**Kick-off: low-inertia rotary servo motor**

Builders of small robots and pick-and-place machines need a direct-drive servo motor for short, hard moves. It needs a holding brake, absolute position feedback and one swivelling connector. We plan 10,000 a year.

**Performance**
- 0.5 kW, 4,500 rpm, from a 230 V drive
- 1.27 N·m continuous at stall, 4.09 N·m peak
- Rotor inertia, brake included, at most 0.35 kg·cm²
- With power off, it holds at least the stall torque; a 24 V supply releases it
- Position to 18 bits a turn over 4,096 turns, kept through power loss, on a two-wire link
- 15 kg side load at the middle of the shaft end for 20,000 hours

**Fits to existing machines**
- Four M5 bolts on a 63 mm circle, 40 j6 pilot
- Shaft end 9 j6 × 20 mm for a 3 × 3 × 14 key, with an M3 thread in its end
- The customers' M23 nine-position cable carries power, brake and data. It must be able to leave to the front, rear or either side.

**Room and mass**
- Motors stand in rows at 65 mm pitch; sideways cables occur only at the row's end
- At most 250 mm behind the mounting face, connector included in any position
- At most 110 mm from underside to connector top
- At most 2.2 kg

**Surroundings**
- −30 to 40 °C, IP51 with the shaft level
- Some customers will add a 12 × 28 × 7 shaft seal themselves

**Cost and shop**
- Factory cost about €190, bought parts included
- We make small electric motors. New tools must pay for themselves within three years' output.
- Final assembly is hand work at benches. Nobody should have to tuck loose wires aside while closing a motor.

## Design

**What the duty fixes**

Rated output needs 500 W / 471 rad/s = 1.06 N·m, so the 1.27 N·m at stall sizes the winding. The side load is 147 N, 10 mm ahead of the mounting face. Inertia and the 65 mm pitch both push toward a thin motor.

**Decisions**

1. **A long, thin rotor.** It is 25 mm across and 75 mm long. At stall the gap carries 1.27 / 0.0125 = 102 N over π × 25 × 75 = 5,890 mm², or 17 kPa. Counted as solid steel, this length weighs 0.289 kg and has 0.289 × 0.0125² / 2 = 0.23 kg·cm². Shaft ends, brake hub and disc add about 0.05. A rotor only 25 mm long would need √3 times the diameter, 43 mm, for the same torque. Its inertia would be three times as high, so it loses.

2. **Twelve separate teeth.** The tooth shoes leave only about 1.1 mm between them at the bore. A winding needle for 0.5 mm wire cannot work through that in a one-piece ring. Each tooth is therefore wound in the open with 45 turns, and the twelve are then closed and laser-welded. Four coils in series make a phase. I estimate 0.56 N·m/A hot, still to be tested. That means 2.3 A at stall and 0.56 × 471 / √3 = 152 V between lines at top speed. Cold magnets and the winding's own drop at 1.06 N·m raise that to about √3 × √(101² + 21²) = 179 V, under the drive's 230 V. The wire then carries 2.3 / 0.196 = 12 A/mm², so epoxy potting must lead the end turns' heat into the housing.

3. **Eight poles in three stepped rows.** Twelve teeth and eight poles cog every 15°. Three magnet rows, each turned 5° from the last, cancel the main part of it. The magnets are glued on flats and held by a glass-fibre band, with 0.5 mm of air outside it.

4. **The front bearing takes the side load.** The bearings' middles lie 12 and 150 mm behind the mounting face. The front one carries 147 × 160 / 138 = 170 N. A 6001, with about 5.1 kN dynamic rating, lasts (5,100 / 170)³ million turns, about 100,000 h at 4,500 rpm. It sits between a lip and a circlip and locates the shaft. The rear 698 slides in its seat under a wave washer, so heat cannot load the pair. The shaft is 42CrMo4. Even a 7.1 mm circle, the largest that fits under the keyway, sees only 16 × 4,090 / (π × 7.1³) = 58 MPa at peak torque. Where the keyway ends, the side load adds 32 × 147 × 6.5 / (π × 7.1³) = 27 MPa of bending. Together that is √(27² + 3 × 58²) = 104 MPa, or about 310 MPa with a notch factor of 3, against a fatigue strength of about 500 MPa for this steel quenched and tempered.

5. **The brake goes ahead of the rear bearing.** Behind it, the brake would push the encoder 28 mm further out on an overhung shaft. The price is a small bearing, since it must pass through the brake's 20 mm bore: a 698 at 19 mm does, a 608 at 22 mm does not. Six springs press with 149 N on two faces at 14.9 mm mean radius. At a friction of 0.3, the lowest that the order allows the lining, that holds 2 × 0.3 × 149 × 0.0149 = 1.33 N·m. Springs of 118 N would hold 1.05 N·m there, 17% too little.

6. **A floating encoder.** It is a bought hollow-shaft unit, clamped by one central screw. A 0.2 mm spring tether stops it turning but lets it follow the shaft lengthwise. It must be rated to 125 °C, because it sits on a hot motor.

7. **An extruded housing between cast ends.** A die-cast tube 145 mm long would need 2.5 mm of draft a side at 1°, all to be bored away or carried as weight. A 6063 extrusion has none, and its die is cheap. That suits the cost aim. Its corners are relieved to clear M5 cap heads by about 0.9 mm. The complex ends are A380 die castings, because machining them from solid should cost more at 10,000 a year.

8. **Turned spigots do the centring and sealing.** Each carries a 1.5 mm FKM O-ring squeezed to 1.2 mm. The front recess is 28 mm across and 8.5 mm deep, so the optional seal has room.

9. **No loose wire in the cover's way.** The phase leads run over the brake, in the 2.7 mm between it and the housing. They and the brake's own leads pass through a grommet to a socket on a bracket. The connector's two plugs go in from above, through the cover's pad. Spare harness coils inside the elbow and also takes up the swivel, which turns from −100° to +225°.

**How each piece is made**

- Front shield, rear shield, encoder cover: die-cast A380, seats turned, powder coated. Walls need draft, and heavy places are cored.
- Housing: sawn from its extrusion, bored through in one chucking so that all seats share an axis, tapped at both ends.
- Shaft: turned, knurled, milled, ground between centres.
- Stator and rotor laminations: stamped from 0.5 mm M400-50A with bonding varnish.
- Balance rings: stamped brass. Bracket: stamped and bent galvanised sheet.
- End caps and retaining rings: moulded PBT-GF30.
- Slot liners: PPSU film, cut on a steel-rule die and creased hot.
- Grommet: pressed silicone. Wiring board: FR4, four copper layers.
- Bought: brake and hub, encoder, connector, bearings, magnets, thermistor, plugs, seals, screws and warning label. Own versions of the first three would need tools that this volume does not repay.

**Order of assembly**

1. Stack the teeth, add caps and liners, wind, and fold the liners shut.
2. Close and weld the ring; fit retaining rings, thermistor and board.
3. Heat the housing to 170 °C, drop the stator against its shoulder, and pot it.
4. Build the rotor with brake hub and rear bearing, and balance it.
5. Lock the front bearing in its shield, press in the rotor, and fit this front end.
6. Screw brake and bracket to the rear shield on the bench. Pass draw wires through its open window and hook them to the stator's leads. Slide the shield on while they pull the leads through, turning the shaft until the hub finds the disc, and screw it down.
7. Snap in the grommet; fit earth, socket and encoder.
8. Close the cover, plug in the connector, and screw it down, swivelling it to reach each screw. Stick the warning label on top of the housing.

For service, the connector and then the cover come off without disturbing the bearings. The potted stator is replaced together with its housing.

**Check against the brief**

- Stall and peak torque, 0.5 kW, 4,500 rpm at 230 V: to be tested. Peak needs 4.09 / 0.56 = 7.3 A, or about 8 A once the iron begins to saturate, close to the power plug's 8.5 A rating.
- Inertia: met, about 0.28 kg·cm².
- Holding: to be tested. The calculation gives 1.33 N·m at a friction of 0.3, which the order names as the lining's lowest. Below 0.286 the margin over 1.27 N·m would be used up, and a load on a vertical axis could drop.
- Release at 24 V: to be tested hot. At 130 °C and only 21.6 V the coil pulls 180 N against the springs' 149 N. The pull falls with the square of the gap, so 0.165 mm instead of 0.15 mm would use that margin up. The order must therefore limit the gap, wear included.
- Position feedback: met by the encoder's rating for 18 bits, 4,096 turns and the two-wire link. Keeping the count through power loss isn't shown; the order must ask for it.
- Side load: met, 100,000 h bearing fatigue life. Grease life when hot is to be tested.
- Bolts, pilot, shaft end, key and M3 thread: met, with four 5.8 mm holes on 63 mm, 40 j6, 9 j6 × 20 mm, a 16.5 mm keyway for the 14 mm key, and M3 in the end.
- Cable and its directions: met, 325° of travel.
- Pitch: met, 55 mm wide with the cable to front or rear.
- Length: met, 203.7 mm, or at most 180.8 + √(39.9² + 10.4²) = 222 mm with the connector about 15° off the rear.
- Height: met, 97 mm.
- Mass: met. Adding up the pieces gives about 1.9 kg.
- IP51: to be tested. Without the optional seal it applies only with the shaft level.
- Optional seal: met. There is room, and the recess is turned to 28 H8; the general tolerance of ±0.2 mm could leave the seal loose.
- −30 to 40 °C: to be tested, also for the FKM O-rings in the cold. Ordinary FKM is good only to about −20 °C, so a low-temperature grade must be ordered. I estimate 113 to 122 °C at the encoder against its 125 °C limit, the thinnest margin here. The cover may reach about 100 °C, so a hot-surface label sits on top of the housing.
- Bench assembly without loose wires: met at the cover, since the motor's own leads end in fixed places before it goes on. Missed in part elsewhere: the leads are still drawn through the rear shield's window by hand, and the connector's harness is coiled in with a turn. The leads are too short to reach through before the brake enters the housing, so draw wires hooked to their ends pull them through as the shield slides on. The harness is bought already set as a coil, at some extra cost; whether it then draws in by itself is to be tried. Drawing the leads through stays open: they need a plug joint at the rear shield, or the buyer must be asked to allow draw wires.
- Cost and tool payback: not costed. The extruded housing, cast ends, stamped sheets and bought brake, encoder and connector serve them. Before release, quotes must be set against €190, and tool prices against three years' savings.
- Weak spot: pushing in the power plug bends its bracket by about 0.5 mm, with only 0.6 mm between socket and encoder. Set and contact are to be tested. If the bracket stays bent, it needs a stronger steel, still 1.5 mm thick to fit the socket.

design.py (build123d, millimetres) builds the pieces and their assembly, and ends with product, the parts list, where each made piece names the folder of its shop programs. Its other words: bodies: what moves as one, the first standing still; joins: how the copies of a body hold; joints: a tree, each at 0 in the pose drawn; after: joints that move first; holds_by: the pair that keeps a setting, or hand, or load; flexible: thin and springy; stops: copies that meet at the end of a range; springs: their two ends; cables: drawn only; order: each copy with the way it comes from, and how far; show: about six seconds of the product at work; stands: false if it is held, hung or bolted down; mounted: what a wall, door or bench holds; set: formed after fitting; bends: pressed aside as the other moves; in_place: wound, tied or threaded where it sits; yearly: how many are made in a year; spec: the ratings, loads, sizes and flows of such a product; drives: what moves each axis; tools: tool points with their payload; tolerances: datums, sizes and fits that matter, by piece. Part 1 of 3:

FILE: design.py
"""Low-inertia brushless servo motor: 63 mm frame, three magnet stacks, holding brake, absolute encoder, one swivelling connector.

Pieces of the motor are drawn with z along the shaft toward the rear and y up; those of the connector upright, mouth toward -y.
Names that end in _AT are distances behind the mounting face.
"""
import functools
import math

from build123d import *


FLANGE, FLANGE_T, FLANGE_R, EDGE_BREAK = 55, 9, 5, 0.3
BOLT_CIRCLE, BOLT_HOLE, BOLT_ANGLES = 63, 5.8, (45, 135, 225, 315)
PILOT_D, PILOT_H = 40, 2.5
SEAL_D, SEAL_FLOOR_AT, SEAL_EDGE, LIP_D = 28, 6, 0.7, 25  # room for the optional shaft seal; one of 12 x 28 x 7 fits
AXIS_HEIGHT = FLANGE / 2

# Body
HOUSING_END_AT, COVER_AT, BODY_LENGTH = 154, 162, 203.7
BODY_HALF, RIB_EDGE, TOP_EDGE_R = FLANGE / 2, 17, 1.2
RIB_CORNERS = [(BODY_HALF, 4, 0.8), (25.1, 6, 2), (24.2, 10, 2), (BODY_HALF, 11.9, 0.8), (BODY_HALF, RIB_EDGE, 1.2), (20.2, RIB_EDGE, 2.5)]  # half a side: out, along, radius
PORT_CIRCLE, COVER_CIRCLE = 54, 56  # screws lie in the outer ribs
FRONT_PORTS, COVER_PORTS = (60, 120, 210, 330), (30, 150, 240, 300)
PORT_THREAD = 8.5
FRONT_SINK = (6, 3.8)  # counterbores: across, deep
SHIELD_SINK = (4.8, 2.8)
CLEARANCE = {2.5: 2.9, 3: 3.4}
PITCH = {2.5: 0.45, 3: 0.5}
LEAD_IN = 0.5
LABEL_R, LABEL_T, LABEL_AT = 14.4, 0.2, 80  # hot-surface warning, on top of the housing

# Spigots with O-rings
SMALL_SEAT, LARGE_SEAT, SPIGOT_PLAY = 47.4, 48.4, 0.02
SPIGOT_FIT = [SPIGOT_PLAY - 0.034, SPIGOT_PLAY - 0.009]  # g7 of the seat's size; the seats are H7
CORD, GROOVE_W, GROOVE_DEPTH, GROOVE_FROM_FACE = 1.5, 2, 1.2, 1.2
FRONT_SPIGOT, SHIELD_SPIGOT, COVER_SPIGOT = 5.5, 5, 4.7
MOUTH_CHAMFER = (0.4, 1.1)  # leads the O-ring in: out, along

# Die castings
STOCK, DRAFT, CORE_DRAFT, CAST_R, ROOT_R = 0.5, 1, 3, 0.8, 0.6
WEB = 3
FRONT_HUB_D, FRONT_HUB_END_AT, SPIGOT_INSIDE, FRONT_RIBS, PIN_D = 33.6, 19.5, 42.4, 4, 3.2
SHIELD_T = COVER_AT - HOUSING_END_AT
SHIELD_BORE, BOSS_D, BOSS_H, POST_TURNED_R = 15, 6, 3.5, 21
WINDOW_R, WINDOW_W, WINDOW_ARC, WINDOW_DRAFT = 18, 4.8, (68, 99), 6  # way for the leads
GROMMET_SLIT, GROMMET_RIM, GROMMET_BARB, GROMMET_SQUEEZE = 1.3, (0.6, 1.2), (0.5, 1.4), 0.3  # rim and barb: out, high
SLIT_ARC, SLIT_PITCH, SENSOR_HOLE = (81, 99), 1.45, 1.5  # the thermistor's cable has a hole of its own
COVER_L = BODY_LENGTH - COVER_AT
COVER_D, COVER_FLANGE, COVER_END, COVER_EDGE_R = 49.6, 6.5, 2.5, 1.5
COVER_DRAFT, COVER_INSIDE, COVER_CORE_DRAFT, PAD_STOCK, PAD_R = 0.8, 42.6, 1.5, 0.9, 2.4
COVER_BORED = 25  # so far behind its face the cup is bored true to its spigot, to clear the floating encoder's sockets
PAD_BLEND_R, EAR_R, FLANGE_EDGE_R = 3, 3.2, 0.5
PAD_HOLE, PAD_THREAD = 20, 5.5
PAD_CORE_D, PAD_CORE_DEPTH, PAD_CORE_Y = 4, 6, 22.8  # the pad's heavy rear corners are cored

# Bearings: bore, outside, width, inner ring's shoulder
FRONT_BEARING, FRONT_BEARING_AT = (12, 28, 8, 17.1), 8
REAR_BEARING, REAR_BEARING_AT = (8, 19, 6, 11.5), 147  # it passes through the brake
FRONT_OVER, REAR_OVER = 0.01, 0.005  # journals m5 and k5, both in bearings with C4 clearance; the front one holds 900 N of push at its loosest
SEAT_OVER = 0.01  # front seat H6; the rear seat has twice that play, for its ring to slide
WAVE_WASHER = (18.6, 15.3, 0.25, 1)  # outside, inside, sheet, working height (1.9 free)
BORE_CLIP_GROOVE, HUB_CLIP_GROOVE = (29.4, 1.3), (9.6, 1.1)  # DIN 472 28 x 1.2 and DIN 471 10 x 1

# Stator
TEETH, STACK_AT, STACK, SHEET = 12, 28, 75, 0.5
LAYERS = round(STACK / SHEET)
STATOR_D, STATOR_BORE, SHRINK = 48, 26, 0.08  # at full heat the housing grows 0.05 more than the iron
UNDERCUT = (0.3, 2.5)  # DIN 509 E, in the housing at the stack's shoulder: deep, long; without its radii
TOOTH_W, YOKE_AT_R, SHOE_ROOT_R, SHOE_TIP, SHOE_W = 3.4, 20.9, 14.2, (13.6, 3), 5.6
TONGUE_AT_R, TONGUE_R, SLOT_R, SEAM_R = 22.7, 0.5, 0.4, 0.3  # the weld between two teeth lies sunk in a notch
GRIP_GROOVE = (1.6, 0.2)  # for the winder's jaw
PEG_AT_R, PEG_D, PEG_HOLE, PEG_L = 22.7, 1.05, 1.2, 3
LINER_T, LINER_OVER, LINER_PLAY, LINER_LAP = 0.2, 1.5, 0.02, (13.8, 15.5)  # its two flaps overlap between these places along the tooth
CAP_H, CAP_WALL, CAP_W, SADDLE_H, SADDLE_R, EAR_T, CAP_DRAFT = 6.5, 0.85, 8, 2.5, 1, 0.8, 0.6
RING_ID, RING_OD, RING_T = 44.3, 47, 1.8
WIRE_D, COIL_START, COIL_FINISH = 0.5, (19.5, 1.5), (15.6, -1)  # the coil's ends: out along the tooth, across it
TOOTH_ANGLES = [180 / TEETH + k * 360 / TEETH for k in range(TEETH)]
BOARD_OD, BOARD_ID, BOARD_T, COIL_HOLE, LEAD_HOLE, SOLDER_H = 46, 27, 1.6, 0.8, 1.3, 0.5
BOARD_AT = STACK_AT + STACK + CAP_H
LEAD_PAD_R, LEAD_PAD_ANGLES = 21.3, (60, 90, 120)
SENSOR_ANGLE, SENSOR_R, SENSOR_D, SENSOR_NOTCH = 30, 20.8, 2.8, 7.6
FRONT_POT_H, REAR_POT_H = CAP_H + 1, CAP_H + BOARD_T + 2  # 1.5 of resin or more lies over the end turns and the solder joints

# Rotor
POLES, ROWS, SKEW = 8, 3, 5
CORE_BORE, CORE_FLATS, CORE_D, NIB_R, KNURL_OVER = 13, 19.6, 22, 0.25, 0.04
MAGNET_W, MAGNET_D, MAGNET_PLAY, ROTOR_D = 7.2, 24.6, 0.2, 25
BALANCE_D, BALANCE_T = 24, 2

# Shaft
SHAFT_END_D, SHAFT_OUT, SHOULDER_AT, END_CHAMFER = 9, 20, 0, 0.8
END_RELIEF = (0.15, 1.2)  # at the shoulder, for the grinding wheel and the hub's edge: deep, long
KEY_W, KEYWAY_W, KEYWAY_DEPTH, KEYWAY_L = 3, 2.98, 1.9, 16.5  # P9 keyways for DIN 6885 A keys; the shaft end's key goes in with the user's coupling
END_THREAD, END_CENTRE_D = 9, 4.2
COLLAR_D, NECK_D, HUB_SEAT_D, TAIL_D, STUB_D = 15, 12, 10, 7.9, 6
HUB_AT, HUB_L, HUB_KEY_L, STUB_AT, SHAFT_END_AT, STUB_THREAD = 113.5, 10, 8, 163, 175, 7.5
SHAFT_CHAMFER = 0.3

# Brake
BRAKE_SEAT_AT, BRAKE_D, BRAKE_L, BRAKE_BORE = 145, 43, 28, 20
BRAKE_PILOT_D, BRAKE_PILOT_H, BRAKE_CIRCLE, BRAKE_THREAD = 24, 1, 37, 4.7
BRAKE_SCREWS = (30, 150, 260)  # unevenly spaced, so that the brake goes on with its leads on top
PLATE_T, DISC_T, ARMATURE_T, BRAKE_GAP = 2.5, 3, 3.5, 0.15
DISC_D, HUB_FLATS, HUB_ROOM = 35, 20, (24.5, 1.8)  # bearing and circlip pass through the disc; the armature's recess for the hub: across, deep
POST_D, POST_CIRCLE, POST_ANGLES = 3.2, 38.6, (30, 150, 270)
BRAKE_COIL = (26.5, 34.5, 13.5)  # inside, outside, length; 365 ampere-turns pull 280 N, and 180 N at 130 C and 21.6 V
SPRINGS, SPRING_D, SPRING_L = 6, 3, 10  # wire 0.6, 12.9 free: 149 N in all, and 1.33 N m on the disc's two faces at a friction of 0.3
BRAKE_AT = BRAKE_SEAT_AT - BRAKE_L
ARMATURE_AT = BRAKE_AT + PLATE_T + DISC_T
POLE_FACE_AT = ARMATURE_AT + ARMATURE_T + BRAKE_GAP
SHIELD_SEAT_Z = BRAKE_SEAT_AT - HOUSING_END_AT  # in the rear shield: the brake's seat, the hub's end, the floor of the bearing's seat
SHIELD_HUB_Z = SHIELD_SEAT_Z - BRAKE_PILOT_H
SHIELD_FLOOR_Z = REAR_BEARING_AT + REAR_BEARING[2] + WAVE_WASHER[3] - HOUSING_END_AT

# Encoder
ENCODER_AT, ENCODER_D, ENCODER_L, ENCODER_BASE, ENCODER_STEP, ENCODER_WALL, ENCODER_FLAT = 166, 36, 26, 10, 3, 1, 12
ENCODER_HUB_D, CODE_DISC_D, ENCODER_BOARD_Z, ENCODER_BOARD_T, ENCODER_WEB = 10, 20, 15.5, 1.2, (10, 13)
TETHER_CIRCLE, TETHER_SCREWS, TETHER_T, TETHER_W, FLUTE_D = 34, (0, 180), 0.2, 7, 5.4
TETHER_RING, TETHER_BOSS = (24, 18), (3, 1.2)  # outside, inside; across, high
FLOOR_AT = HOUSING_END_AT + WEB

# Plugs (wide, thick, long), their sockets and the earth point
SENSOR_PLUG, DATA_PLUG, POWER_PLUG = (4.6, 3, 6), (6.6, 3, 9), (9.4, 6.2, 10)
PLUG_OVER, PLUG_IN, PLUG_KEY, POLE_PITCH, SOCKET_WALL = 0.04, 4, 0.8, 3, 0.7
SENSOR_SOCKET, SENSOR_SOCKET_AT = (9.2, 14.1), 180
DATA_PLUG_AT, DATA_PLUG_Y = ENCODER_AT + ENCODER_BOARD_Z + ENCODER_BOARD_T + DATA_PLUG[1] / 2 + SOCKET_WALL, ENCODER_D / 2 - PLUG_IN
POWER_SOCKET_AT, POWER_SOCKET_Y, POWER_ROWS_Y, POWER_PLUG_AT, POWER_PLUG_Y = 172, (12.6, 19.8), (16.1, 18.4), 177.8, 15.2
BRACKET_T, BRACKET_CIRCLE, BRACKET_SCREWS, BRACKET_THREAD, BRACKET_FOOT_W, BRACKET_NOTCH_D = 1.5, 25.6, BRAKE_SCREWS[:2], 5.5, 6, 11
TAB_W, TAB_Y, TAB_L = 9, 13.2, 21
EARTH_R, EARTH_ANGLE, LUG_ANGLE, LUG_T, LUG_BEND, LUG_L, LUG_TUBE = 17.8, 131, 20, 0.8, 3.3, 7, 3.2
EARTH_PAD = (17.5, 135, 9)  # it takes the earth screw's thread: out, angle, wide
LOCK_WASHER = (6.2, 3.6, 0.8)  # DIN 127 B for M3, pressed flat: outside, inside, thick

# Leads with ETFE insulation
POWER_LEAD, BRAKE_LEAD, DATA_CORE, DRAIN_WIRE = 1.5, 1.1, 0.8, 0.5  # AWG 20, 24 and 26
DATA_CABLE, SENSOR_CABLE = 2.2, 1.6  # a screened twisted pair; a sheathed pair of AWG 30
DUCT_R = 22.8  # between brake and housing
# The connector's harness lies in its elbow as a service loop. For each lead: radius, start above the barrel's axis, start angle, whole turns
POWER_LOOPS = [(5.2, -0.5, -5, 1), (3.7, 6.5, 0, 1), (3.3, 5.5, -25, 1), (4.8, -2.5, 0, 1)]  # U, V, W, earth
BRAKE_LOOPS, DATA_LOOP, LOOP_POINTS = [(6.6, -10, -10, 0), (6.7, -11.5, -25, 0)], (6.2, -2.5, -40, 1), 12

# Connector: M23 x 1 quick-lock receptacle
SWIVEL_AT, MOUTH, CONNECTOR_H, BARREL_Z = 180.8, 39.9, 42, 27.5
BASE, BASE_PITCH, BASE_SEAT_H, BASE_H, BASE_NECK_D = 28, 22.6, 5.5, 12.6, 25.4
ELBOW_D, ELBOW_FRONT, ELBOW_BACK, ELBOW_FOOT_Z, HOOD_Z, HOOD_BORE = 26.4, 20, 14.3, BASE_H + 0.05, 19, 19.2
RIDGE_CREST, RIDGE_FALL = 9, 3  # the hood is highest so far behind the swivel, and falls by so many degrees
RIDGE_RECESSES = ((3.5, 6.4), (23.5, 2))  # ahead of the crest, across
HOOD_FLUTES, HOOD_FLUTE_R, HOOD_FLUTE_DEPTH = (20, 31, 42), 1.2, 0.4  # degrees above the barrel's middle
SCOOP_AT, SCOOP_R, SCOOP_L = (11.6, -4.5), 12, 8  # a thumb hollow in each cheek: out and up from the barrel's axis
CHIN_W, CHIN_Z, CHIN_H, CHIN_STUD_Y = 13, 13, 3.5, -16
BARREL_D, NOSE_D, THREAD_D, THREAD_SPAN, THREAD_PADS = 21.8, 21.4, 23, (25.5, 35.5), ((8, 20), (42, 30))
INSERT_D, INSERT_FLOOR, PIN_TAIL, PIN_TIP, EARTH_TIP = 20.2, 29, 12, 38.7, 39.7  # the earth pin makes first and breaks last
PIN_SHOULDER, PIN_COLLAR = 0.4, (0.6, 1)  # the insert's collars: wall, high
INSERT_NECK_D, EARTH_SPRING = 17.4, (15, 9, 2, 0.25)  # the spring: from, long, wide, thick
POWER_PINS = [(6.1 * math.cos(math.radians(a)), 6.1 * math.sin(math.radians(a))) for a in (180, 120, 60, 0)]  # U, V, W, earth
SIGNAL_PINS = [(0, -7), (3.3, -5.6), (0, -3.5), (0, 0.3)]  # brake plus and minus, data plus and minus
SWIVEL_D, NECK_OD, NECK_BORE, LIP_H, SLEEVE_H, SLEEVE_D = 22, 18, 15, 1.8, 4, (19, 20.6)
SWIVEL_GROOVE_Z, SWIVEL_RANGE = 9, (-100, 225)  # 325 degrees in all
STOP_ARC = (360 - SWIVEL_RANGE[1] + SWIVEL_RANGE[0]) / 2

UP = (Align.CENTER, Align.CENTER, Align.MIN)
DOWN = (Align.CENTER, Align.CENTER, Align.MAX)
FLIP = Rot(180, 0, 0)


def polar(radius, angle):
    return radius * math.cos(math.radians(angle)), radius * math.sin(math.radians(angle))


def on_circle(diameter, angles, z=0):
    return [(*polar(diameter / 2, angle), z) for angle in angles]


def lean(height, draft):
    return height * math.tan(math.radians(draft))


def outline(corners, plane=Plane.XY):
    """A sketch through corners (x, y), or (x, y, radius) where the corner is rounded."""
    with BuildSketch(plane) as sketch:
        with BuildLine():
            FilletPolyline(*[corner[:2] for corner in corners], radius=[sum(corner[2:]) for corner in corners], close=True)
        make_face()
    return sketch.sketch


def section(corners):
    """Half a section, (radius, z), to revolve about z."""
    return outline(corners, Plane.XZ)


def annulus(outside, inside, z=0):
    with BuildSketch(Plane.XY.offset(z)) as sketch:
        Circle(outside / 2)
        Circle(inside / 2, mode=Mode.SUBTRACT)
    return sketch.sketch


def drafted(sketch, height, angle):
    """A prism that rises along z from the sketch, its walls leaning in."""
    with BuildPart() as prism:
        extrude(sketch, amount=height, dir=(0, 0, 1))
        foot, *walls, _ = prism.faces().sort_by(Axis.Z)
        draft(walls, Plane.XY.offset(foot.center().Z), angle)
    return prism.part


def drilling(d, depth):
    """Section of a blind tapped hole that goes down from z = 0: the thread, the tap drill below it, the drill's point."""
    core, deep = (d - PITCH[d]) / 2, depth + 2 * PITCH[d]
    return [(0, 0), (d / 2, 0), (d / 2, -depth), (core, -depth), (core, -deep), (0, -deep - lean(core, 20))]


def tapped_hole(d, depth):
    with BuildPart() as hole:
        revolve(section(drilling(d, depth)), Axis.Z)
    return hole.part


def body_corners(top=BODY_HALF, edge_r=TOP_EDGE_R):
    """The body's outline: three ribs on each side and underneath, relieved corners, a flat top."""
    side = [(out, -along, r) for out, along, r in RIB_CORNERS[::-1]] + RIB_CORNERS
    relief, _, relief_r = RIB_CORNERS[-1]
    left, bottom = [(-x, -y, r) for x, y, r in side], [(y, -x, r) for x, y, r in side]
    return side + [(RIB_EDGE, relief, relief_r), (RIB_EDGE, top, edge_r), (-RIB_EDGE, top, edge_r), (-RIB_EDGE, relief, relief_r)] + left + bottom


def spigot_profile(seat, length):
    """A turned spigot from its root to its end, as (radius, distance from the face): land, O-ring groove, land, lead-in."""
    r, floor = (seat - SPIGOT_PLAY) / 2, seat / 2 - GROOVE_DEPTH
    near, far = GROOVE_FROM_FACE, GROOVE_FROM_FACE + GROOVE_W
    return [(r, 0), (r, near), (floor, near), (floor, far), (r, far), (r, length - LEAD_IN), (r - LEAD_IN, length)]


def raw_spigot(seat, face, end):
    """A spigot as cast, from its end to its rounded root on the face."""
    root = seat / 2 + STOCK + lean(abs(end - face), CORE_DRAFT)
    return [(seat / 2 + STOCK, end), (root, face, ROOT_R), (root + ROOT_R, face)]


# ---------------------------------------------------------------- shields, housing and cover


def front_shield_casting():
    """As it leaves the die; z = 0 is the mounting face, and the die parts at the flange's raw rear face."""
    back, hub_end, spigot_end = FLANGE_T + STOCK, FRONT_HUB_END_AT + STOCK, FLANGE_T + FRONT_SPIGOT + STOCK
    hub, nose = FRONT_HUB_D / 2, -PILOT_H - STOCK
    with BuildPart() as casting:
        with BuildSketch(Plane.XY.offset(back)):
            RectangleRounded(FLANGE, FLANGE, FLANGE_R)
        extrude(amount=-back - STOCK, taper=DRAFT)
        revolve(section([(0, nose), *raw_spigot(PILOT_D, -STOCK, nose), *raw_spigot(SMALL_SEAT, back, spigot_end)[::-1],
                         (hub + lean(hub_end - spigot_end, CORE_DRAFT), spigot_end), (hub, hub_end), (0, hub_end)]), Axis.Z)
        for core in front_shield_cores():
            add(core, mode=Mode.SUBTRACT)
    return casting.part


def front_shield_cores():
    """What the die leaves open from the front (the seal recess), and from the rear (bearing seat, ribbed pocket and bolt holes)."""
    nose, hub_end, spigot_end, floor = -PILOT_H - STOCK, FRONT_HUB_END_AT + STOCK, FLANGE_T + FRONT_SPIGOT + STOCK, FRONT_BEARING_AT + STOCK
    recess, seat, bolt = SEAL_D / 2 - 0.6 * STOCK, FRONT_BEARING[1] / 2 - 0.6 * STOCK, BOLT_HOLE / 2 - 0.5 * STOCK
    lip, hub, rim = LIP_D / 2 - STOCK, FRONT_HUB_D / 2, SPIGOT_INSIDE / 2
    with BuildPart() as front:
        revolve(section([(0, nose), (recess, nose), (recess - lean(SEAL_FLOOR_AT - nose, CORE_DRAFT), SEAL_FLOOR_AT - STOCK, ROOT_R), (lip, SEAL_FLOOR_AT - STOCK),
                         (lip - lean(WEB, 2 * CORE_DRAFT), floor), (0, floor)]), Axis.Z)
    with BuildPart() as rear:
        revolve(section([(hub + lean(hub_end - spigot_end, CORE_DRAFT), spigot_end), (hub + lean(hub_end - WEB, CORE_DRAFT), WEB, CAST_R),
                         (rim - lean(spigot_end - WEB, CORE_DRAFT), WEB, CAST_R), (rim, spigot_end)]), Axis.Z)
        with BuildSketch(Plane.XY.offset(WEB)):
            with PolarLocations((hub + rim) / 2, FRONT_RIBS):
                Rectangle(rim - hub + 1, WEB)
        extrude(amount=FLANGE_T - WEB, taper=CORE_DRAFT, mode=Mode.SUBTRACT)
        flanks = rear.faces(Select.LAST).filter_by(GeomType.PLANE).filter_by(lambda face: abs(face.normal_at().Z) < 0.5)
        fillet([edge for face in flanks for edge in face.edges().sort_by(Axis.Z)[:-1]], ROOT_R)
        revolve(section([(0, floor), (seat - lean(hub_end - floor, CORE_DRAFT), floor, ROOT_R), (seat, hub_end), (0, hub_end)]), Axis.Z)
        with Locations(*on_circle(BOLT_CIRCLE, BOLT_ANGLES, -STOCK)):
            Cone(bolt - lean(FLANGE_T + 2 * STOCK, CORE_DRAFT), bolt, FLANGE_T + 2 * STOCK, align=UP)
        with Locations(*on_circle(PORT_CIRCLE, FRONT_PORTS + COVER_PORTS, WEB)):  # leads for the screws' holes, and blind ones under the other ribs
            Cone(PIN_D / 2 - lean(FLANGE_T + STOCK - WEB, CORE_DRAFT), PIN_D / 2, FLANGE_T + STOCK - WEB, align=UP)
    return front.part, rear.part


def make_front_shield():
    seat, clip_at, spigot_end = (FRONT_BEARING[1] + SEAT_OVER) / 2, FRONT_BEARING_AT + FRONT_BEARING[2], FLANGE_T + FRONT_SPIGOT
    clip, clip_end = BORE_CLIP_GROOVE[0] / 2, clip_at + BORE_CLIP_GROOVE[1]
    with BuildPart() as shield:
        add(front_shield_casting())
        revolve(section([(FLANGE, 0), (PILOT_D / 2, 0), (PILOT_D / 2, LEAD_IN - PILOT_H), (PILOT_D / 2 - LEAD_IN, -PILOT_H), (SEAL_D / 2 + SEAL_EDGE, -PILOT_H),
                         (SEAL_D / 2, SEAL_EDGE - PILOT_H), (SEAL_D / 2, SEAL_FLOOR_AT), (LIP_D / 2, SEAL_FLOOR_AT), (LIP_D / 2, FRONT_BEARING_AT), (0, FRONT_BEARING_AT),
                         (0, -FLANGE_T), (FLANGE, -FLANGE_T)]), Axis.Z, mode=Mode.SUBTRACT)  # face, pilot and seal recess
        revolve(section([(FLANGE, FLANGE_T), *[(r, FLANGE_T + z) for r, z in spigot_profile(SMALL_SEAT, FRONT_SPIGOT)], (SPIGOT_INSIDE / 2 - 1, spigot_end),
                         (SPIGOT_INSIDE / 2 - 1, FRONT_HUB_END_AT), (seat + LEAD_IN, FRONT_HUB_END_AT), (seat, FRONT_HUB_END_AT - LEAD_IN), (seat, clip_end), (clip, clip_end),
                         (clip, clip_at), (seat, clip_at), (seat, FRONT_BEARING_AT), (0, FRONT_BEARING_AT), (0, FLANGE), (FLANGE, FLANGE)]), Axis.Z, mode=Mode.SUBTRACT)  # spigot and bearing seat
        chamfer(shield.faces().filter_by(Plane.XY).filter_by_position(Axis.Z, -0.1, 0.1)[0].outer_wire().edges(), EDGE_BREAK)
        with Locations(*on_circle(BOLT_CIRCLE, BOLT_ANGLES)):
            Cylinder(BOLT_HOLE / 2, FLANGE_T, align=UP, mode=Mode.SUBTRACT)
        with Locations(*on_circle(PORT_CIRCLE, FRONT_PORTS)):
            Cylinder(CLEARANCE[3] / 2, FLANGE_T, align=UP, mode=Mode.SUBTRACT)
            Cylinder(FRONT_SINK[0] / 2, FRONT_SINK[1], align=UP, mode=Mode.SUBTRACT)
    return shield.part


def housing_bore():
    """The bore from the front end to the rear, as (radius, z): front seat, shoulder, stator seat, rear seat."""
    length, shoulder, step, (flare, run) = HOUSING_END_AT - FLANGE_T, STACK_AT - FLANGE_T, STACK_AT + STACK + REAR_POT_H - FLANGE_T, MOUTH_CHAMFER
    relief = STATOR_D / 2 + UNDERCUT[0]
    return [(SMALL_SEAT / 2 + flare, 0), (SMALL_SEAT / 2, run), (SMALL_SEAT / 2, shoulder), (relief, shoulder), (relief, shoulder + UNDERCUT[1] / 2), (STATOR_D / 2, shoulder + UNDERCUT[1]),
            (STATOR_D / 2, step), (LARGE_SEAT / 2, step + 1), (LARGE_SEAT / 2, length - run), (LARGE_SEAT / 2 + flare, length)]


def make_stator_housing():
    length = HOUSING_END_AT - FLANGE_T
    with BuildPart() as housing:
        extrude(outline(body_corners()), amount=length)
        revolve(section([(0, 0), *housing_bore(), (0, length)]), Axis.Z, mode=Mode.SUBTRACT)
        with Locations(*[Location(at, (180, 0, 0)) for at in on_circle(PORT_CIRCLE, FRONT_PORTS)], *on_circle(COVER_CIRCLE, COVER_PORTS, length)):
            add(tapped_hole(3, PORT_THREAD), mode=Mode.SUBTRACT)
        with Locations(*on_circle(PORT_CIRCLE, FRONT_PORTS, length)):
            add(tapped_hole(2.5, PORT_THREAD), mode=Mode.SUBTRACT)
    return housing.part


def shield_boss(length, width, height, draft_angle):
    """It stands on the rear shield's web with a rounded root, and runs from the origin toward the hub."""
    with BuildPart() as boss:
        with BuildSketch(Plane.XY.offset(-STOCK)):
            with Locations((-length / 2, 0)):
                SlotCenterToCenter(length, width)
        extrude(amount=STOCK - height, taper=draft_angle)
        with BuildSketch(Plane.XY.offset(-STOCK)):
            with Locations((-length / 2, 0)):
                SlotCenterToCenter(length, width + 2 * CAST_R)
        extrude(amount=STOCK)
        fillet(boss.faces().filter_by(Plane.XY).sort_by(Axis.Z)[1].inner_wires()[0].edges(), ROOT_R)
    return boss.part


def rear_shield_casting():
    """As it leaves the die; z = 0 is the face toward the housing, and the die parts at that raw face."""
    seat_z, hub_z, spigot_z = SHIELD_SEAT_Z - STOCK, SHIELD_HUB_Z - STOCK, -SHIELD_SPIGOT - STOCK
    hub, rim = BRAKE_PILOT_D / 2 + STOCK, SPIGOT_INSIDE / 2
    with BuildPart() as casting:
        add(drafted(outline(body_corners(), Plane.XY.offset(-STOCK)), SHIELD_T + 2 * STOCK, 1.5 * DRAFT))
        revolve(section([(0, 0), (0, hub_z), (hub, hub_z), (hub + lean(-hub_z, CORE_DRAFT), -STOCK, CAST_R), (rim - lean(-spigot_z, CORE_DRAFT), -STOCK, CAST_R), (rim, spigot_z),
                         *raw_spigot(LARGE_SEAT, -STOCK, spigot_z), (rim, 0)]), Axis.Z)
        with Locations(*[Location(polar(BRAKE_CIRCLE / 2, angle), angle) for angle in TETHER_SCREWS]):  # low ribs for the tether's screws
            add(shield_boss(BOSS_D, BOSS_D, BOSS_H, CORE_DRAFT))
        with Locations(Location(polar(EARTH_PAD[0], EARTH_PAD[1]), EARTH_PAD[1])):
            add(shield_boss(BOSS_D / 2, EARTH_PAD[2], BOSS_H, CORE_DRAFT))
        with Locations(*[Location(polar(BRAKE_CIRCLE / 2, angle), angle) for angle in BRAKE_SCREWS]):  # high ribs from hub to spigot carry the brake
            add(shield_boss(BOSS_D, BOSS_D, -seat_z, 1.5 * DRAFT))
        for core in rear_shield_cores():
            add(core, mode=Mode.SUBTRACT)
    return casting.part


def window(width, z, arc=WINDOW_ARC):
    """A curved slot above the rear bearing."""
    with BuildSketch(Plane.XY.offset(z)) as slot:
        SlotArc(Edge.make_circle(WINDOW_R, start_angle=arc[0], end_angle=arc[1]), width)
    return slot.sketch


def rear_shield_cores():
    """What the die leaves open from the front (the bearing seat), and from the rear (recess, shaft hole and window)."""
    hub_z = SHIELD_HUB_Z - STOCK
    seat, hole, recess, floor = REAR_BEARING[1] / 2 - 0.6 * STOCK, SHIELD_BORE / 2 - STOCK, SMALL_SEAT / 2 - 0.6 * STOCK, WEB + STOCK
    with BuildPart() as front:
        revolve(section([(0, hub_z), (seat, hub_z), (seat - lean(-hub_z, CORE_DRAFT), -STOCK, ROOT_R), (0, -STOCK)]), Axis.Z)
    with BuildPart() as rear:
        revolve(section([(0, -STOCK), (hole - lean(floor + STOCK, 2 * CORE_DRAFT), -STOCK), (hole, floor), (recess - lean(SHIELD_T - WEB, 1.5 * CORE_DRAFT), floor, ROOT_R),
                         (recess, SHIELD_T + STOCK), (0, SHIELD_T + STOCK)]), Axis.Z)
        extrude(window(WINDOW_W, floor), amount=floor + STOCK + CAST_R, dir=(0, 0, -1), taper=WINDOW_DRAFT)
    return front.part, rear.part


def make_rear_shield():
    seat_z, hub_z, floor_z, (flare, run) = SHIELD_SEAT_Z, SHIELD_HUB_Z, SHIELD_FLOOR_Z, MOUTH_CHAMFER
    seat, pilot, inside = REAR_BEARING[1] / 2 + SEAT_OVER, (BRAKE_PILOT_D - 2 * SPIGOT_PLAY) / 2, POST_TURNED_R
    with BuildPart() as shield:
        add(rear_shield_casting())
        revolve(section([(FLANGE, 0), *[(r, -z) for r, z in spigot_profile(LARGE_SEAT, SHIELD_SPIGOT)], (inside, -SHIELD_SPIGOT), (inside, seat_z), (pilot, seat_z),
                         (pilot, hub_z + 0.3), (pilot - 0.3, hub_z), (seat + LEAD_IN, hub_z), (seat, hub_z + LEAD_IN), (seat, floor_z), (0, floor_z), (0, -FLANGE),
                         (FLANGE, -FLANGE)]), Axis.Z, mode=Mode.SUBTRACT)  # spigot, brake seat and bearing seat
        revolve(section([(FLANGE, SHIELD_T), (SMALL_SEAT / 2 + flare, SHIELD_T), (SMALL_SEAT / 2, SHIELD_T - run), (SMALL_SEAT / 2, WEB), (SHIELD_BORE / 2, WEB),
                         (SHIELD_BORE / 2, floor_z), (0, floor_z), (0, FLANGE), (FLANGE, FLANGE)]), Axis.Z, mode=Mode.SUBTRACT)  # seat for the cover, and the floor
        with Locations(*on_circle(COVER_CIRCLE, COVER_PORTS, SHIELD_T)):
            Cylinder(CLEARANCE[3] / 2, SHIELD_T, align=DOWN, mode=Mode.SUBTRACT)
        with Locations(*on_circle(PORT_CIRCLE, FRONT_PORTS, SHIELD_T)):
            Cylinder(CLEARANCE[2.5] / 2, SHIELD_T, align=DOWN, mode=Mode.SUBTRACT)
            Cylinder(SHIELD_SINK[0] / 2, SHIELD_SINK[1], align=DOWN, mode=Mode.SUBTRACT)
        with Locations(*on_circle(BRAKE_CIRCLE, BRAKE_SCREWS, WEB)):
            Cylinder(CLEARANCE[2.5] / 2, WEB - seat_z, align=DOWN, mode=Mode.SUBTRACT)
        with Locations(*on_circle(TETHER_CIRCLE, TETHER_SCREWS, WEB)):
            Cylinder(2.5 / 2, WEB + BOSS_H, align=DOWN, mode=Mode.SUBTRACT)  # M2.5
        with Locations((*polar(EARTH_R, EARTH_ANGLE), WEB)):
            Cylinder(3 / 2, WEB + BOSS_H, align=DOWN, mode=Mode.SUBTRACT)  # M3
        with Locations(*on_circle(BRACKET_CIRCLE, BRACKET_SCREWS, WEB)):
            add(tapped_hole(2.5, BRACKET_THREAD), mode=Mode.SUBTRACT)
    return shield.part


def make_lead_grommet():
    """It is threaded on the leads and snaps into the window; they lie side by side in its slit, which grips the thick ones. z = 0 is the rear shield's floor."""
    (lip, high), (barb, nose), web = GROMMET_RIM, GROMMET_BARB, WEB + STOCK
    plug = WINDOW_W - 2 * lean(STOCK, WINDOW_DRAFT)
    with BuildPart() as grommet:
        extrude(window(plug + GROMMET_SQUEEZE, 0), amount=web, dir=(0, 0, -1), taper=WINDOW_DRAFT)
        extrude(window(plug + 2 * lip, 0), amount=high, dir=(0, 0, 1), taper=CORE_DRAFT)
        extrude(window(plug - 2 * lean(web, WINDOW_DRAFT) + 2 * barb, -web), amount=nose, dir=(0, 0, -1), taper=30)
        with BuildSketch(mode=Mode.PRIVATE) as ways:
            add(window(GROMMET_SLIT, 0, SLIT_ARC))
            with Locations(polar(WINDOW_R, WINDOW_ARC[0])):
                Circle(SENSOR_HOLE / 2)
        for way in ways.faces():
            extrude(way, amount=web + nose, dir=(0, 0, -1), taper=-DRAFT, mode=Mode.SUBTRACT)
            extrude(way, amount=high, dir=(0, 0, 1), taper=-2 * WINDOW_DRAFT, mode=Mode.SUBTRACT)
    return grommet.part


def bracket_flat(end):
    """The bracket's foot, and its strip as far as y = end."""
    x, y = polar(BRACKET_CIRCLE / 2, BRACKET_SCREWS[0])
    with BuildSketch() as flat:
        with Locations((0, y)):
            SlotCenterToCenter(2 * x, BRACKET_FOOT_W)
            Rectangle(TAB_W, end - y, align=(Align.CENTER, Align.MIN))
        Circle(BRACKET_NOTCH_D / 2, mode=Mode.SUBTRACT)  # round the shaft
        fillet(flat.vertices().filter_by_position(Axis.X, -TAB_W / 2 - 0.1, TAB_W / 2 + 0.1).filter_by_position(Axis.Y, 0, end - 0.1), BRACKET_T)
        with Locations((-x, y), (x, y)):
            Circle(CLEARANCE[2.5] / 2, mode=Mode.SUBTRACT)
    return flat.sketch


def make_socket_bracket():
    """Its tab holds the power socket under the connector's neck; z = 0 is the rear shield's floor."""
    bend = TAB_Y - BRACKET_T
    with BuildPart() as bracket:
        extrude(bracket_flat(bend), amount=BRACKET_T)
        revolve(bracket.faces().sort_by(Axis.Y)[-1], Axis((0, bend, 2 * BRACKET_T), (1, 0, 0)), 90)
        extrude(bracket.faces().sort_by(Axis.Z)[-1], amount=TAB_L - 2 * BRACKET_T)
        fillet(bracket.edges().filter_by(Axis.Y).group_by(Axis.Z)[-1], BRACKET_T)
    return bracket.part


PAD = Plane(origin=(0, BODY_HALF, SWIVEL_AT - COVER_AT), x_dir=(1, 0, 0), z_dir=(0, 1, 0))


def cover_flange():
    """It has the body's outline, with a round ear under each screw and its rear edge rounded."""
    with BuildSketch(Plane.XY.offset(-STOCK)) as rim:
        add(outline(body_corners(BODY_HALF + PAD_STOCK, PAD_R)))
        with Locations(*on_circle(COVER_CIRCLE, COVER_PORTS)):
            Circle(EAR_R)
        fillet(rim.vertices(Select.LAST), 2 * CAST_R)
    with BuildPart() as flange:
        add(drafted(rim.sketch, COVER_FLANGE + STOCK, 2 * DRAFT))
        fillet(flange.faces().sort_by(Axis.Z)[-1].edges(), FLANGE_EDGE_R)
    return flange.part


def encoder_cover_casting():
    """As it leaves the die; z = 0 is the face toward the rear shield, and the die parts at that raw face."""
    top, mouth = BODY_HALF + PAD_STOCK, -COVER_SPIGOT - STOCK
    with BuildPart() as casting:
        with BuildSketch(Plane.XY.offset(-STOCK), mode=Mode.PRIVATE) as cup:
            Circle(COVER_D / 2 + lean(COVER_FLANGE, COVER_DRAFT))
            add(outline([(-RIB_EDGE, 0), (RIB_EDGE, 0), (RIB_EDGE, top, PAD_R), (-RIB_EDGE, top, PAD_R)]))
            fillet(cup.vertices().group_by(Axis.Y)[-3], PAD_BLEND_R)
        add(drafted(cup.sketch, COVER_L + STOCK, COVER_DRAFT))
        fillet(casting.faces().sort_by(Axis.Z)[-1].edges(), COVER_EDGE_R)
        add(cover_flange())
        root = COVER_D / 2 + ROOT_R
        revolve(section([(root, COVER_FLANGE - STOCK), (root, COVER_FLANGE), (COVER_D / 2, COVER_FLANGE, 0.9 * ROOT_R), (COVER_D / 2 - 0.05, COVER_FLANGE + ROOT_R),
                         (COVER_D / 2 - STOCK, COVER_FLANGE)]), Axis.Z)  # the blend from flange to cup
        revolve(section([(0, mouth), *raw_spigot(SMALL_SEAT, -STOCK, mouth), (0, 0)]), Axis.Z)
        with Locations(*[(side * BASE_PITCH / 2, PAD_CORE_Y, COVER_L) for side in (-1, 1)]):
            Cone(PAD_CORE_D / 2 - lean(PAD_CORE_DEPTH, 1.5 * CORE_DRAFT), PAD_CORE_D / 2, PAD_CORE_DEPTH, align=DOWN, mode=Mode.SUBTRACT)
        for core in encoder_cover_cores():
            add(core, mode=Mode.SUBTRACT)
    return casting.part


def encoder_cover_cores():
    """What the die leaves open from the front (the cup), and with a slide from above (the way for the leads, and leads for the four threads)."""
    mouth, end = -COVER_SPIGOT - STOCK, COVER_L - COVER_END
    with BuildPart() as cup:
        revolve(section([(0, mouth), (COVER_INSIDE / 2, mouth), (COVER_INSIDE / 2 - lean(end - mouth, COVER_CORE_DRAFT), end, COVER_EDGE_R), (0, end)]), Axis.Z)
    way, pin, deep = PAD_HOLE / 2 - 0.6 * STOCK, (3 - PITCH[3]) / 2, PAD_STOCK + PAD_THREAD
    with BuildPart() as slide:
        with Locations(PAD.offset(PAD_STOCK)):
            Cone(way - lean(BODY_HALF / 2, CORE_DRAFT), way, BODY_HALF / 2, align=DOWN)
            with GridLocations(BASE_PITCH, BASE_PITCH, 2, 2):
                Cone(pin - lean(deep, CORE_DRAFT), pin, deep, align=DOWN)
        add(cup.part, mode=Mode.SUBTRACT)
    return cup.part, slide.part


def cover_bore():
    """The turned part of the cup, as (radius, z): lead-in, bore, and run-out into the cast wall."""
    bore, run = COVER_INSIDE / 2, 3 * LEAD_IN
    return [(bore + LEAD_IN, -COVER_SPIGOT), (bore, LEAD_IN - COVER_SPIGOT), (bore, COVER_BORED), (bore - run, COVER_BORED + run)]


def make_encoder_cover():
    with BuildPart() as cover:
        add(encoder_cover_casting())
        revolve(section([(FLANGE, 0), *[(r, -z) for r, z in spigot_profile(SMALL_SEAT, COVER_SPIGOT)], *cover_bore(),
                         (0, COVER_BORED), (0, -FLANGE), (FLANGE, -FLANGE)]), Axis.Z, mode=Mode.SUBTRACT)  # spigot and bore
        split(bisect_by=PAD, keep=Keep.BOTTOM)  # the connector's pad is milled flat
        with Locations(*on_circle(COVER_CIRCLE, COVER_PORTS)):
            Cylinder(CLEARANCE[3] / 2, COVER_FLANGE, align=UP, mode=Mode.SUBTRACT)
        with Locations(PAD):
            Cylinder(PAD_HOLE / 2, BODY_HALF / 2, align=DOWN, mode=Mode.SUBTRACT)
            Cone(PAD_HOLE / 2 - LEAD_IN, PAD_HOLE / 2 + LEAD_IN, 2 * LEAD_IN, align=DOWN, mode=Mode.SUBTRACT)
            with GridLocations(BASE_PITCH, BASE_PITCH, 2, 2):
                add(tapped_hole(3, PAD_THREAD), mode=Mode.SUBTRACT)
    return cover.part


# ---------------------------------------------------------------- stator: each tooth points along x


def make_tooth_lamination():
    half, outside, yoke_edge = 180 / TEETH, (STATOR_D + SHRINK) / 2, lean(YOKE_AT_R, 180 / TEETH)
    side = [(STATOR_BORE / 2 - 0.4, SHOE_W / 2), SHOE_TIP, (SHOE_ROOT_R, TOOTH_W / 2, SLOT_R), (YOKE_AT_R, TOOTH_W / 2, SLOT_R), (YOKE_AT_R, yoke_edge), polar(STATOR_D, half)]
    with BuildPart() as lamination:
        with BuildSketch():
            add(outline([(x, -y, *r) for x, y, *r in side] + side[::-1]))
            Circle(outside, mode=Mode.INTERSECT)
            Circle(STATOR_BORE / 2, mode=Mode.SUBTRACT)
            with Locations(polar(TONGUE_AT_R, half)):
                Circle(TONGUE_R)
            with Locations(polar(TONGUE_AT_R, -half)):
                Circle(TONGUE_R + 0.02, mode=Mode.SUBTRACT)
            with Locations(polar(outside, half), polar(outside, -half)):
                Circle(SEAM_R, mode=Mode.SUBTRACT)
            with Locations((outside, 0)):
                Rectangle(2 * GRIP_GROOVE[1], GRIP_GROOVE[0], mode=Mode.SUBTRACT)
            with Locations((PEG_AT_R, 0)):
                Circle(PEG_HOLE / 2, mode=Mode.SUBTRACT)
        extrude(amount=SHEET)
    return lamination.part


def slot_middle(out, layers=None):
    """A point on the slot's middle plane, so far out along the tooth, or under so many layers of liner."""
    inset = 0 if layers is None else LINER_PLAY + layers * (LINER_T + LINER_PLAY)
    return out, lean(out, 180 / TEETH) - inset / math.cos(math.pi / TEETH)


def slot_wall(layers=None):
    """Yoke, flank, and the back of the shoe, run on to the slot's middle or to so many layers of liner short of it."""
    rise = (SHOE_TIP[1] - TOOTH_W / 2) / (SHOE_ROOT_R - SHOE_TIP[0])
    out = (TOOTH_W / 2 + rise * SHOE_ROOT_R - slot_middle(0, layers)[1]) / (rise + lean(1, 180 / TEETH))
    return [(YOKE_AT_R, TOOTH_W / 2), (SHOE_ROOT_R, TOOTH_W / 2), slot_middle(out, layers)]


def liner_path():
    """The liner's outer face. It lines the slot, and after winding its two flaps are folded over the coil, the long one over the short."""
    return [slot_middle(LINER_LAP[0], 0), slot_middle(YOKE_AT_R, 0), *slot_wall(1), slot_middle(LINER_LAP[1], 1)]


def make_slot_liner(path=None):
    outer = [Vector(corner) for corner in path or liner_path()]
    normals = [(b - a).normalized().cross(Vector(0, 0, 1)) for a, b in zip(outer, outer[1:])]
    inner = [corner + (a + b) * LINER_T / (1 + a.dot(b)) for corner, a, b in zip(outer, normals[:1] + normals, normals + normals[-1:])]
    faces = [[(corner.X, corner.Y, radius if 0 < k < len(outer) - 1 else 0) for k, corner in enumerate(face)] for face, radius in ((outer, SLOT_R), (inner[::-1], SLOT_R - LINER_T))]
    with BuildPart() as liner:
        extrude(outline(faces[0] + faces[1]), amount=STACK / 2 + LINER_OVER, both=True)
    return liner.part


def end_cap_core():
    """The saddle is cored out from below."""
    with BuildPart() as core:
        with BuildSketch():
            with Locations(((YOKE_AT_R + SHOE_ROOT_R) / 2, 0)):
                SlotOverall(YOKE_AT_R - SHOE_ROOT_R - 0.4, TOOTH_W - 2 * CAP_WALL)
        extrude(amount=SADDLE_H - CAP_WALL, taper=CORE_DRAFT)
    return core.part


def make_end_cap():
    inner, outer = STATOR_BORE / 2 + 0.2, YOKE_AT_R + CAP_WALL
    with BuildPart() as cap:
        with BuildSketch():  # the two flanges that keep the turns on the tooth
            with Locations((YOKE_AT_R + CAP_WALL / 2, 0)):
                Rectangle(CAP_WALL, CAP_W)
            side = [(inner - 0.25, SHOE_W / 2 - 0.3), (SHOE_TIP[0] + 0.15, SHOE_W / 2 - 0.15), (SHOE_ROOT_R, TOOTH_W / 2 - 0.1)]
            add(outline([(inner, 0)] + [(x, -y) for x, y in side] + side[::-1]))
        extrude(amount=CAP_H, taper=CAP_DRAFT)
        chamfer(cap.edges().group_by(Axis.Z)[-1].filter_by(Axis.X), 2)
        flank, crown = TOOTH_W / 2 - 0.02, TOOTH_W / 2 - 0.02 - lean(SADDLE_H, CAP_DRAFT)
        saddle = outline([(-flank, 0), (flank, 0), (crown, SADDLE_H, SADDLE_R), (-crown, SADDLE_H, SADDLE_R)], Plane.YZ.offset(SHOE_ROOT_R - 0.4))
        extrude(saddle, amount=YOKE_AT_R - SHOE_ROOT_R + 0.8)
        add(end_cap_core(), mode=Mode.SUBTRACT)
        with BuildSketch():  # a forked ear lies under the retaining ring, astride its peg
            with Locations((outer - 0.4, 0)):
                Rectangle(RING_OD / 2 - outer + 0.2, TOOTH_W, align=(Align.MIN, Align.CENTER))
            with Locations((PEG_AT_R + 1, 0)):
                SlotCenterToCenter(2, PEG_HOLE + 0.1, mode=Mode.SUBTRACT)
        extrude(amount=EAR_T, taper=CAP_DRAFT)
    return cap.part


def coil_build(out, layers=1):
    """How thick the winding lies at that distance out along the tooth: it fills its half of the slot, up to the liner's flaps."""
    return slot_middle(out, layers)[1] - TOOTH_W / 2 - LINER_T


def make_coil():
    """z = 0 is the middle of the stack."""
    first, lap, last = SHOE_ROOT_R + LINER_T, LINER_LAP[1] + 2 * LINER_PLAY, YOKE_AT_R - LINER_T
    wide, long, corner = TOOTH_W + 2 * LINER_T, STACK + 2 * SADDLE_H, SADDLE_R + LINER_T
    with BuildPart() as coil:
        for outer, inner, layers in ((last, lap, 1), (lap, first, 2)):
            build = coil_build(outer, layers)
            with BuildSketch(Plane.YZ.offset(outer)):
                RectangleRounded(wide + 2 * build, long + 2 * build, corner + build)
            extrude(amount=inner - outer, taper=180 / TEETH)
        with BuildSketch(Plane.YZ.offset(first)):
            RectangleRounded(wide, long, corner)
        extrude(amount=last - first, mode=Mode.SUBTRACT)
        chamfer(coil.faces().sort_by(Axis.X)[-1].edges(), WIRE_D / 2)
        with Locations(*[(*end, long / 2 + SOLDER_H) for end in (COIL_START, COIL_FINISH)]):  # both ends rise through the board
            Cylinder(WIRE_D / 2, CAP_H + BOARD_T - SADDLE_H, align=UP)
    return coil.part


def retaining_ring_core():
    with BuildPart() as core:
        Cone(RING_ID / 2, RING_ID / 2 - lean(RING_T, DRAFT), RING_T, align=UP)
    return core.part


def make_retaining_ring():
    with BuildPart() as ring:
        Cone(RING_OD / 2, RING_OD / 2 - lean(RING_T, DRAFT), RING_T, align=UP)
        add(retaining_ring_core(), mode=Mode.SUBTRACT)
        with Locations(*on_circle(2 * PEG_AT_R, TOOTH_ANGLES)):
            Cone(PEG_D / 2 - lean(PEG_L, CAP_DRAFT), PEG_D / 2, PEG_L, align=DOWN)
        chamfer(ring.edges().group_by(Axis.Z)[0], 0.15)
    return ring.part


def coil_end(end, tooth_angle):
    """Where a coil's end meets the board."""
    return polar(math.hypot(*end), tooth_angle + math.degrees(math.atan2(end[1], end[0])))


def make_wiring_board():
    with BuildPart() as board:
        with BuildSketch():
            add(annulus(BOARD_OD, BOARD_ID))
            with Locations(polar(BOARD_OD / 2, SENSOR_ANGLE)):  # the thermistor's sleeve passes here
                Circle(SENSOR_NOTCH / 2, mode=Mode.SUBTRACT)
            with Locations(*[coil_end(end, angle) for angle in TOOTH_ANGLES for end in (COIL_START, COIL_FINISH)]):
                Circle(COIL_HOLE / 2, mode=Mode.SUBTRACT)
            with Locations(*on_circle(2 * LEAD_PAD_R, LEAD_PAD_ANGLES)):
                Circle(LEAD_HOLE / 2, mode=Mode.SUBTRACT)
        extrude(amount=BOARD_T)
    return board.part


def sensor_height():
    """Above the stack's end, where the sleeve's round end lies in the vee between two end turns."""
    out, across = polar(SENSOR_R, 180 / TEETH)
    corner = SADDLE_R + LINER_T
    reach = corner + coil_build(out) + (SENSOR_D / 2 - 0.03) / math.cos(math.pi / TEETH)
    return SADDLE_H - corner + math.sqrt(reach**2 - (across - TOOTH_W / 2 - LINER_T + corner) ** 2)


def make_thermistor():
    """The bead lies in the closed end of a double sleeve, which reaches up to the resin's surface."""
    with BuildPart() as sleeve:
        Sphere(SENSOR_D / 2, arc_size2=0, align=None)
        Cylinder(SENSOR_D / 2, REAR_POT_H - sensor_height(), align=UP)
    return sleeve.part


@functools.cache
def potting():
    """Epoxy round the end turns, cast against a mandrel in the bore; z = 0 is the stack's end."""
    cap, core, coil = make_end_cap(), end_cap_core(), make_coil()
    half = [(x, -y) for x, y in (slot_middle(YOKE_AT_R), *slot_wall())]
    other = [polar(math.hypot(x, y), -360 / TEETH - math.degrees(math.atan2(y, x))) for x, y in half[2:0:-1]]
    with BuildPart() as slot:
        extrude(outline(half + other), amount=LINER_OVER, dir=(0, 0, 1))
    with BuildPart() as resin:
        extrude(annulus(STATOR_D, STATOR_BORE), amount=REAR_POT_H)
        with PolarLocations(0, TEETH, start_angle=TOOTH_ANGLES[0]):
            for parts in (Pos(0, 0, -STACK / 2) * FLIP * coil, slot.part, [cap, core]):
                add(parts, mode=Mode.SUBTRACT)
        with Locations((0, 0, EAR_T)):
            add(make_retaining_ring(), mode=Mode.SUBTRACT)
    return resin.part


def make_front_potting():
    with BuildPart() as resin:
        add(potting())
        Cylinder(SMALL_SEAT / 2, FRONT_POT_H, align=UP, mode=Mode.INTERSECT)
    return resin.part

def make_rear_potting():
    with BuildPart() as resin:
        add(potting())
        with Locations(*[(*coil_end(end, angle), SADDLE_H) for angle in TOOTH_ANGLES for end in (COIL_START, COIL_FINISH)]):
            Cylinder(COIL_HOLE / 2, CAP_H + BOARD_T + SOLDER_H - SADDLE_H, align=UP, mode=Mode.SUBTRACT)
        with Locations((0, 0, CAP_H)):
            add(make_wiring_board(), mode=Mode.SUBTRACT)
        with Locations(*on_circle(2 * LEAD_PAD_R, LEAD_PAD_ANGLES, CAP_H)):  # the phase leads are cast in
            Cylinder(POWER_LEAD / 2 + 0.05, REAR_POT_H, align=UP, mode=Mode.SUBTRACT)
        with Locations((*polar(SENSOR_R, SENSOR_ANGLE), sensor_height() - SENSOR_D / 2)):  # so is the thermistor
            Cylinder(SENSOR_D / 2 + LINER_PLAY, REAR_POT_H, align=UP, mode=Mode.SUBTRACT)
    return resin.part


# ---------------------------------------------------------------- rotor


def shaft_steps():
    """Each diameter with the place where it ends, from the shaft's end to the rear."""
    return [(SHAFT_END_D, SHOULDER_AT), (FRONT_BEARING[0] + FRONT_OVER, FRONT_BEARING_AT + FRONT_BEARING[2]), (COLLAR_D, STACK_AT - BALANCE_T),
            (CORE_BORE + KNURL_OVER, STACK_AT + STACK + BALANCE_T + 1), (NECK_D, HUB_AT), (HUB_SEAT_D - 0.01, REAR_BEARING_AT),
            (REAR_BEARING[0] + REAR_OVER, REAR_BEARING_AT + REAR_BEARING[2] + 1), (TAIL_D, STUB_AT), (STUB_D - 0.01, SHAFT_END_AT)]


def shaft_profile():
    """The turned outline as (radius, z): a chamfer leads onto each step."""
    (deep, long), end = END_RELIEF, SHAFT_END_D / 2
    steps = [(SHAFT_END_D - 2 * deep, SHOULDER_AT), *shaft_steps()[1:]]
    profile = [(end - END_CHAMFER, -SHAFT_OUT), (end, END_CHAMFER - SHAFT_OUT), (end, SHOULDER_AT - long), (end - deep, SHOULDER_AT - long / 2)]
    for (d, z), (next_d, _) in zip(steps, steps[1:]):
        low, high = min(d, next_d) / 2, max(d, next_d) / 2
        way = 1 if next_d > d else -1
        if high - low > 2 * SHAFT_CHAMFER:
            profile += [(low, z), (high - SHAFT_CHAMFER, z), (high, z + way * SHAFT_CHAMFER)][::way]
        else:
            profile += [(low, z), (high, z + way)][::way]
    return profile + [(steps[-1][0] / 2, SHAFT_END_AT - SHAFT_CHAMFER), (steps[-1][0] / 2 - SHAFT_CHAMFER, SHAFT_END_AT)]


def make_shaft():
    clip_at, (clip_d, clip_w) = HUB_AT + HUB_L, HUB_CLIP_GROOVE
    with BuildPart() as shaft:
        revolve(section([(0, -SHAFT_OUT), *shaft_profile(), (0, SHAFT_END_AT)]), Axis.Z)
        extrude(annulus(COLLAR_D, clip_d, clip_at), amount=clip_w, mode=Mode.SUBTRACT)
        for end, depth in ((Location((0, 0, -SHAFT_OUT), (180, 0, 0)), END_THREAD), (Location((0, 0, SHAFT_END_AT)), STUB_THREAD)):
            with Locations(end):  # 60 degree centres, tapped M3
                add(tapped_hole(3, depth), mode=Mode.SUBTRACT)
                Cone(0, END_CENTRE_D / 2, lean(END_CENTRE_D / 2, 60), align=DOWN, mode=Mode.SUBTRACT)
        with BuildSketch(Plane.XZ.offset(SHAFT_END_D / 2 - KEYWAY_DEPTH)):  # the keyway runs out at the end
            with Locations((0, -SHAFT_OUT)):
                SlotOverall(2 * KEYWAY_L, KEYWAY_W, rotation=90)
        extrude(amount=KEY_W, mode=Mode.SUBTRACT)
        with BuildSketch(Plane.XZ.offset(HUB_SEAT_D / 2 - KEYWAY_DEPTH)):
            with Locations((0, HUB_AT + HUB_L / 2)):
                SlotOverall(HUB_KEY_L, KEYWAY_W, rotation=90)
        extrude(amount=KEY_W, mode=Mode.SUBTRACT)
    return shaft.part


def make_rotor_lamination():
    with BuildPart() as lamination:
        with BuildSketch() as sketch:
            add(annulus(CORE_D, CORE_BORE))
            with PolarLocations(CORE_FLATS / 2 + 1, POLES):  # a flat bed for each magnet, between two nibs
                Rectangle(2, MAGNET_W + MAGNET_PLAY, mode=Mode.SUBTRACT)
            fillet(sketch.vertices().group_by(lambda corner: round(math.hypot(corner.X, corner.Y), 2))[-1], NIB_R)
        extrude(amount=SHEET)
    return lamination.part


def make_magnet():
    with BuildPart() as magnet:
        with BuildSketch():
            Circle(MAGNET_D / 2)
            with Locations((CORE_FLATS / 2, 0)):
                Rectangle(MAGNET_D, MAGNET_W, align=(Align.MIN, Align.CENTER), mode=Mode.INTERSECT)
        extrude(amount=STACK / ROWS - MAGNET_PLAY)
    return magnet.part


def make_ring(outside, inside, length):
    with BuildPart() as ring:
        extrude(annulus(outside, inside), amount=length)
    return ring.part


def make_balance_ring():
    with BuildPart() as ring:
        extrude(annulus(BALANCE_D, CORE_BORE), amount=BALANCE_T)
    return ring.part


# ---------------------------------------------------------------- brake: one bought unit


def make_brake_body():
    length, post, recess = BRAKE_SEAT_AT - POLE_FACE_AT, POLE_FACE_AT - BRAKE_AT, BRAKE_PILOT_H + 0.3
    with BuildPart() as body:
        extrude(annulus(BRAKE_D, BRAKE_BORE), amount=length)
        with Locations((0, 0, length)):
            Cylinder(BRAKE_PILOT_D / 2, recess, align=DOWN, mode=Mode.SUBTRACT)
        inner, outer = body.edges().group_by(Axis.Z)[-1].sort_by(SortBy.RADIUS)
        chamfer(inner, EDGE_BREAK)
        chamfer(outer, 1)
        extrude(annulus(BRAKE_COIL[1], BRAKE_COIL[0]), amount=BRAKE_COIL[2] + 0.5, mode=Mode.SUBTRACT)
        with PolarLocations(POST_CIRCLE / 2, SPRINGS):
            Cylinder(SPRING_D / 2 + 0.1, SPRING_L - BRAKE_GAP, align=UP, mode=Mode.SUBTRACT)
        with Locations(*on_circle(POST_CIRCLE, POST_ANGLES)):  # posts guide the armature and carry the fixed plate
            Cylinder(POST_D / 2, post - PLATE_T, align=DOWN)
            Cylinder(POST_D / 3, post, align=DOWN)
        with Locations(*on_circle(BRAKE_CIRCLE, BRAKE_SCREWS, length)):
            add(tapped_hole(2.5, BRAKE_THREAD), mode=Mode.SUBTRACT)
        with Locations((0, BRAKE_COIL[1] / 2 - 1, BRAKE_COIL[2] - 5)):  # the leads come out here
            Box(2 * SLIT_PITCH + BRAKE_LEAD + 0.6, BRAKE_D, length, align=(Align.CENTER, Align.MIN, Align.MIN), mode=Mode.SUBTRACT)
    return body.part


def make_brake_plate():
    with BuildPart() as plate:
        extrude(annulus(BRAKE_D, HUB_ROOM[0]), amount=PLATE_T)
        chamfer(plate.edges().group_by(Axis.Z)[0], 0.8)
        with Locations(*on_circle(POST_CIRCLE, POST_ANGLES)):
            Cylinder(POST_D / 3, PLATE_T, align=UP, mode=Mode.SUBTRACT)
    return plate.part


def make_brake_armature():
    with BuildPart() as armature:
        extrude(annulus(BRAKE_D, BRAKE_BORE), amount=ARMATURE_T)
        Cylinder(HUB_ROOM[0] / 2, HUB_ROOM[1], align=UP, mode=Mode.SUBTRACT)
        with Locations(*on_circle(POST_CIRCLE, POST_ANGLES)):
            Cylinder(POST_D / 2 + 0.05, ARMATURE_T, align=UP, mode=Mode.SUBTRACT)
    return armature.part


def make_brake_disc():
    with BuildPart() as disc:
        with BuildSketch():
            Circle(DISC_D / 2)
            RegularPolygon(HUB_FLATS / 2 + 0.03, 6, major_radius=False, mode=Mode.SUBTRACT)
        extrude(amount=DISC_T)
    return disc.part


def make_brake_hub():
    with BuildPart() as hub:
        with BuildSketch():
            RegularPolygon(HUB_FLATS / 2, 6, major_radius=False)
            Circle(HUB_SEAT_D / 2, mode=Mode.SUBTRACT)
            Rectangle(KEY_W + 0.02, HUB_SEAT_D / 2 + 1.4, align=(Align.CENTER, Align.MAX), mode=Mode.SUBTRACT)
        extrude(amount=HUB_L)
        chamfer(hub.faces().sort_by(Axis.Z)[-1].outer_wire().edges(), LEAD_IN)
    return hub.part
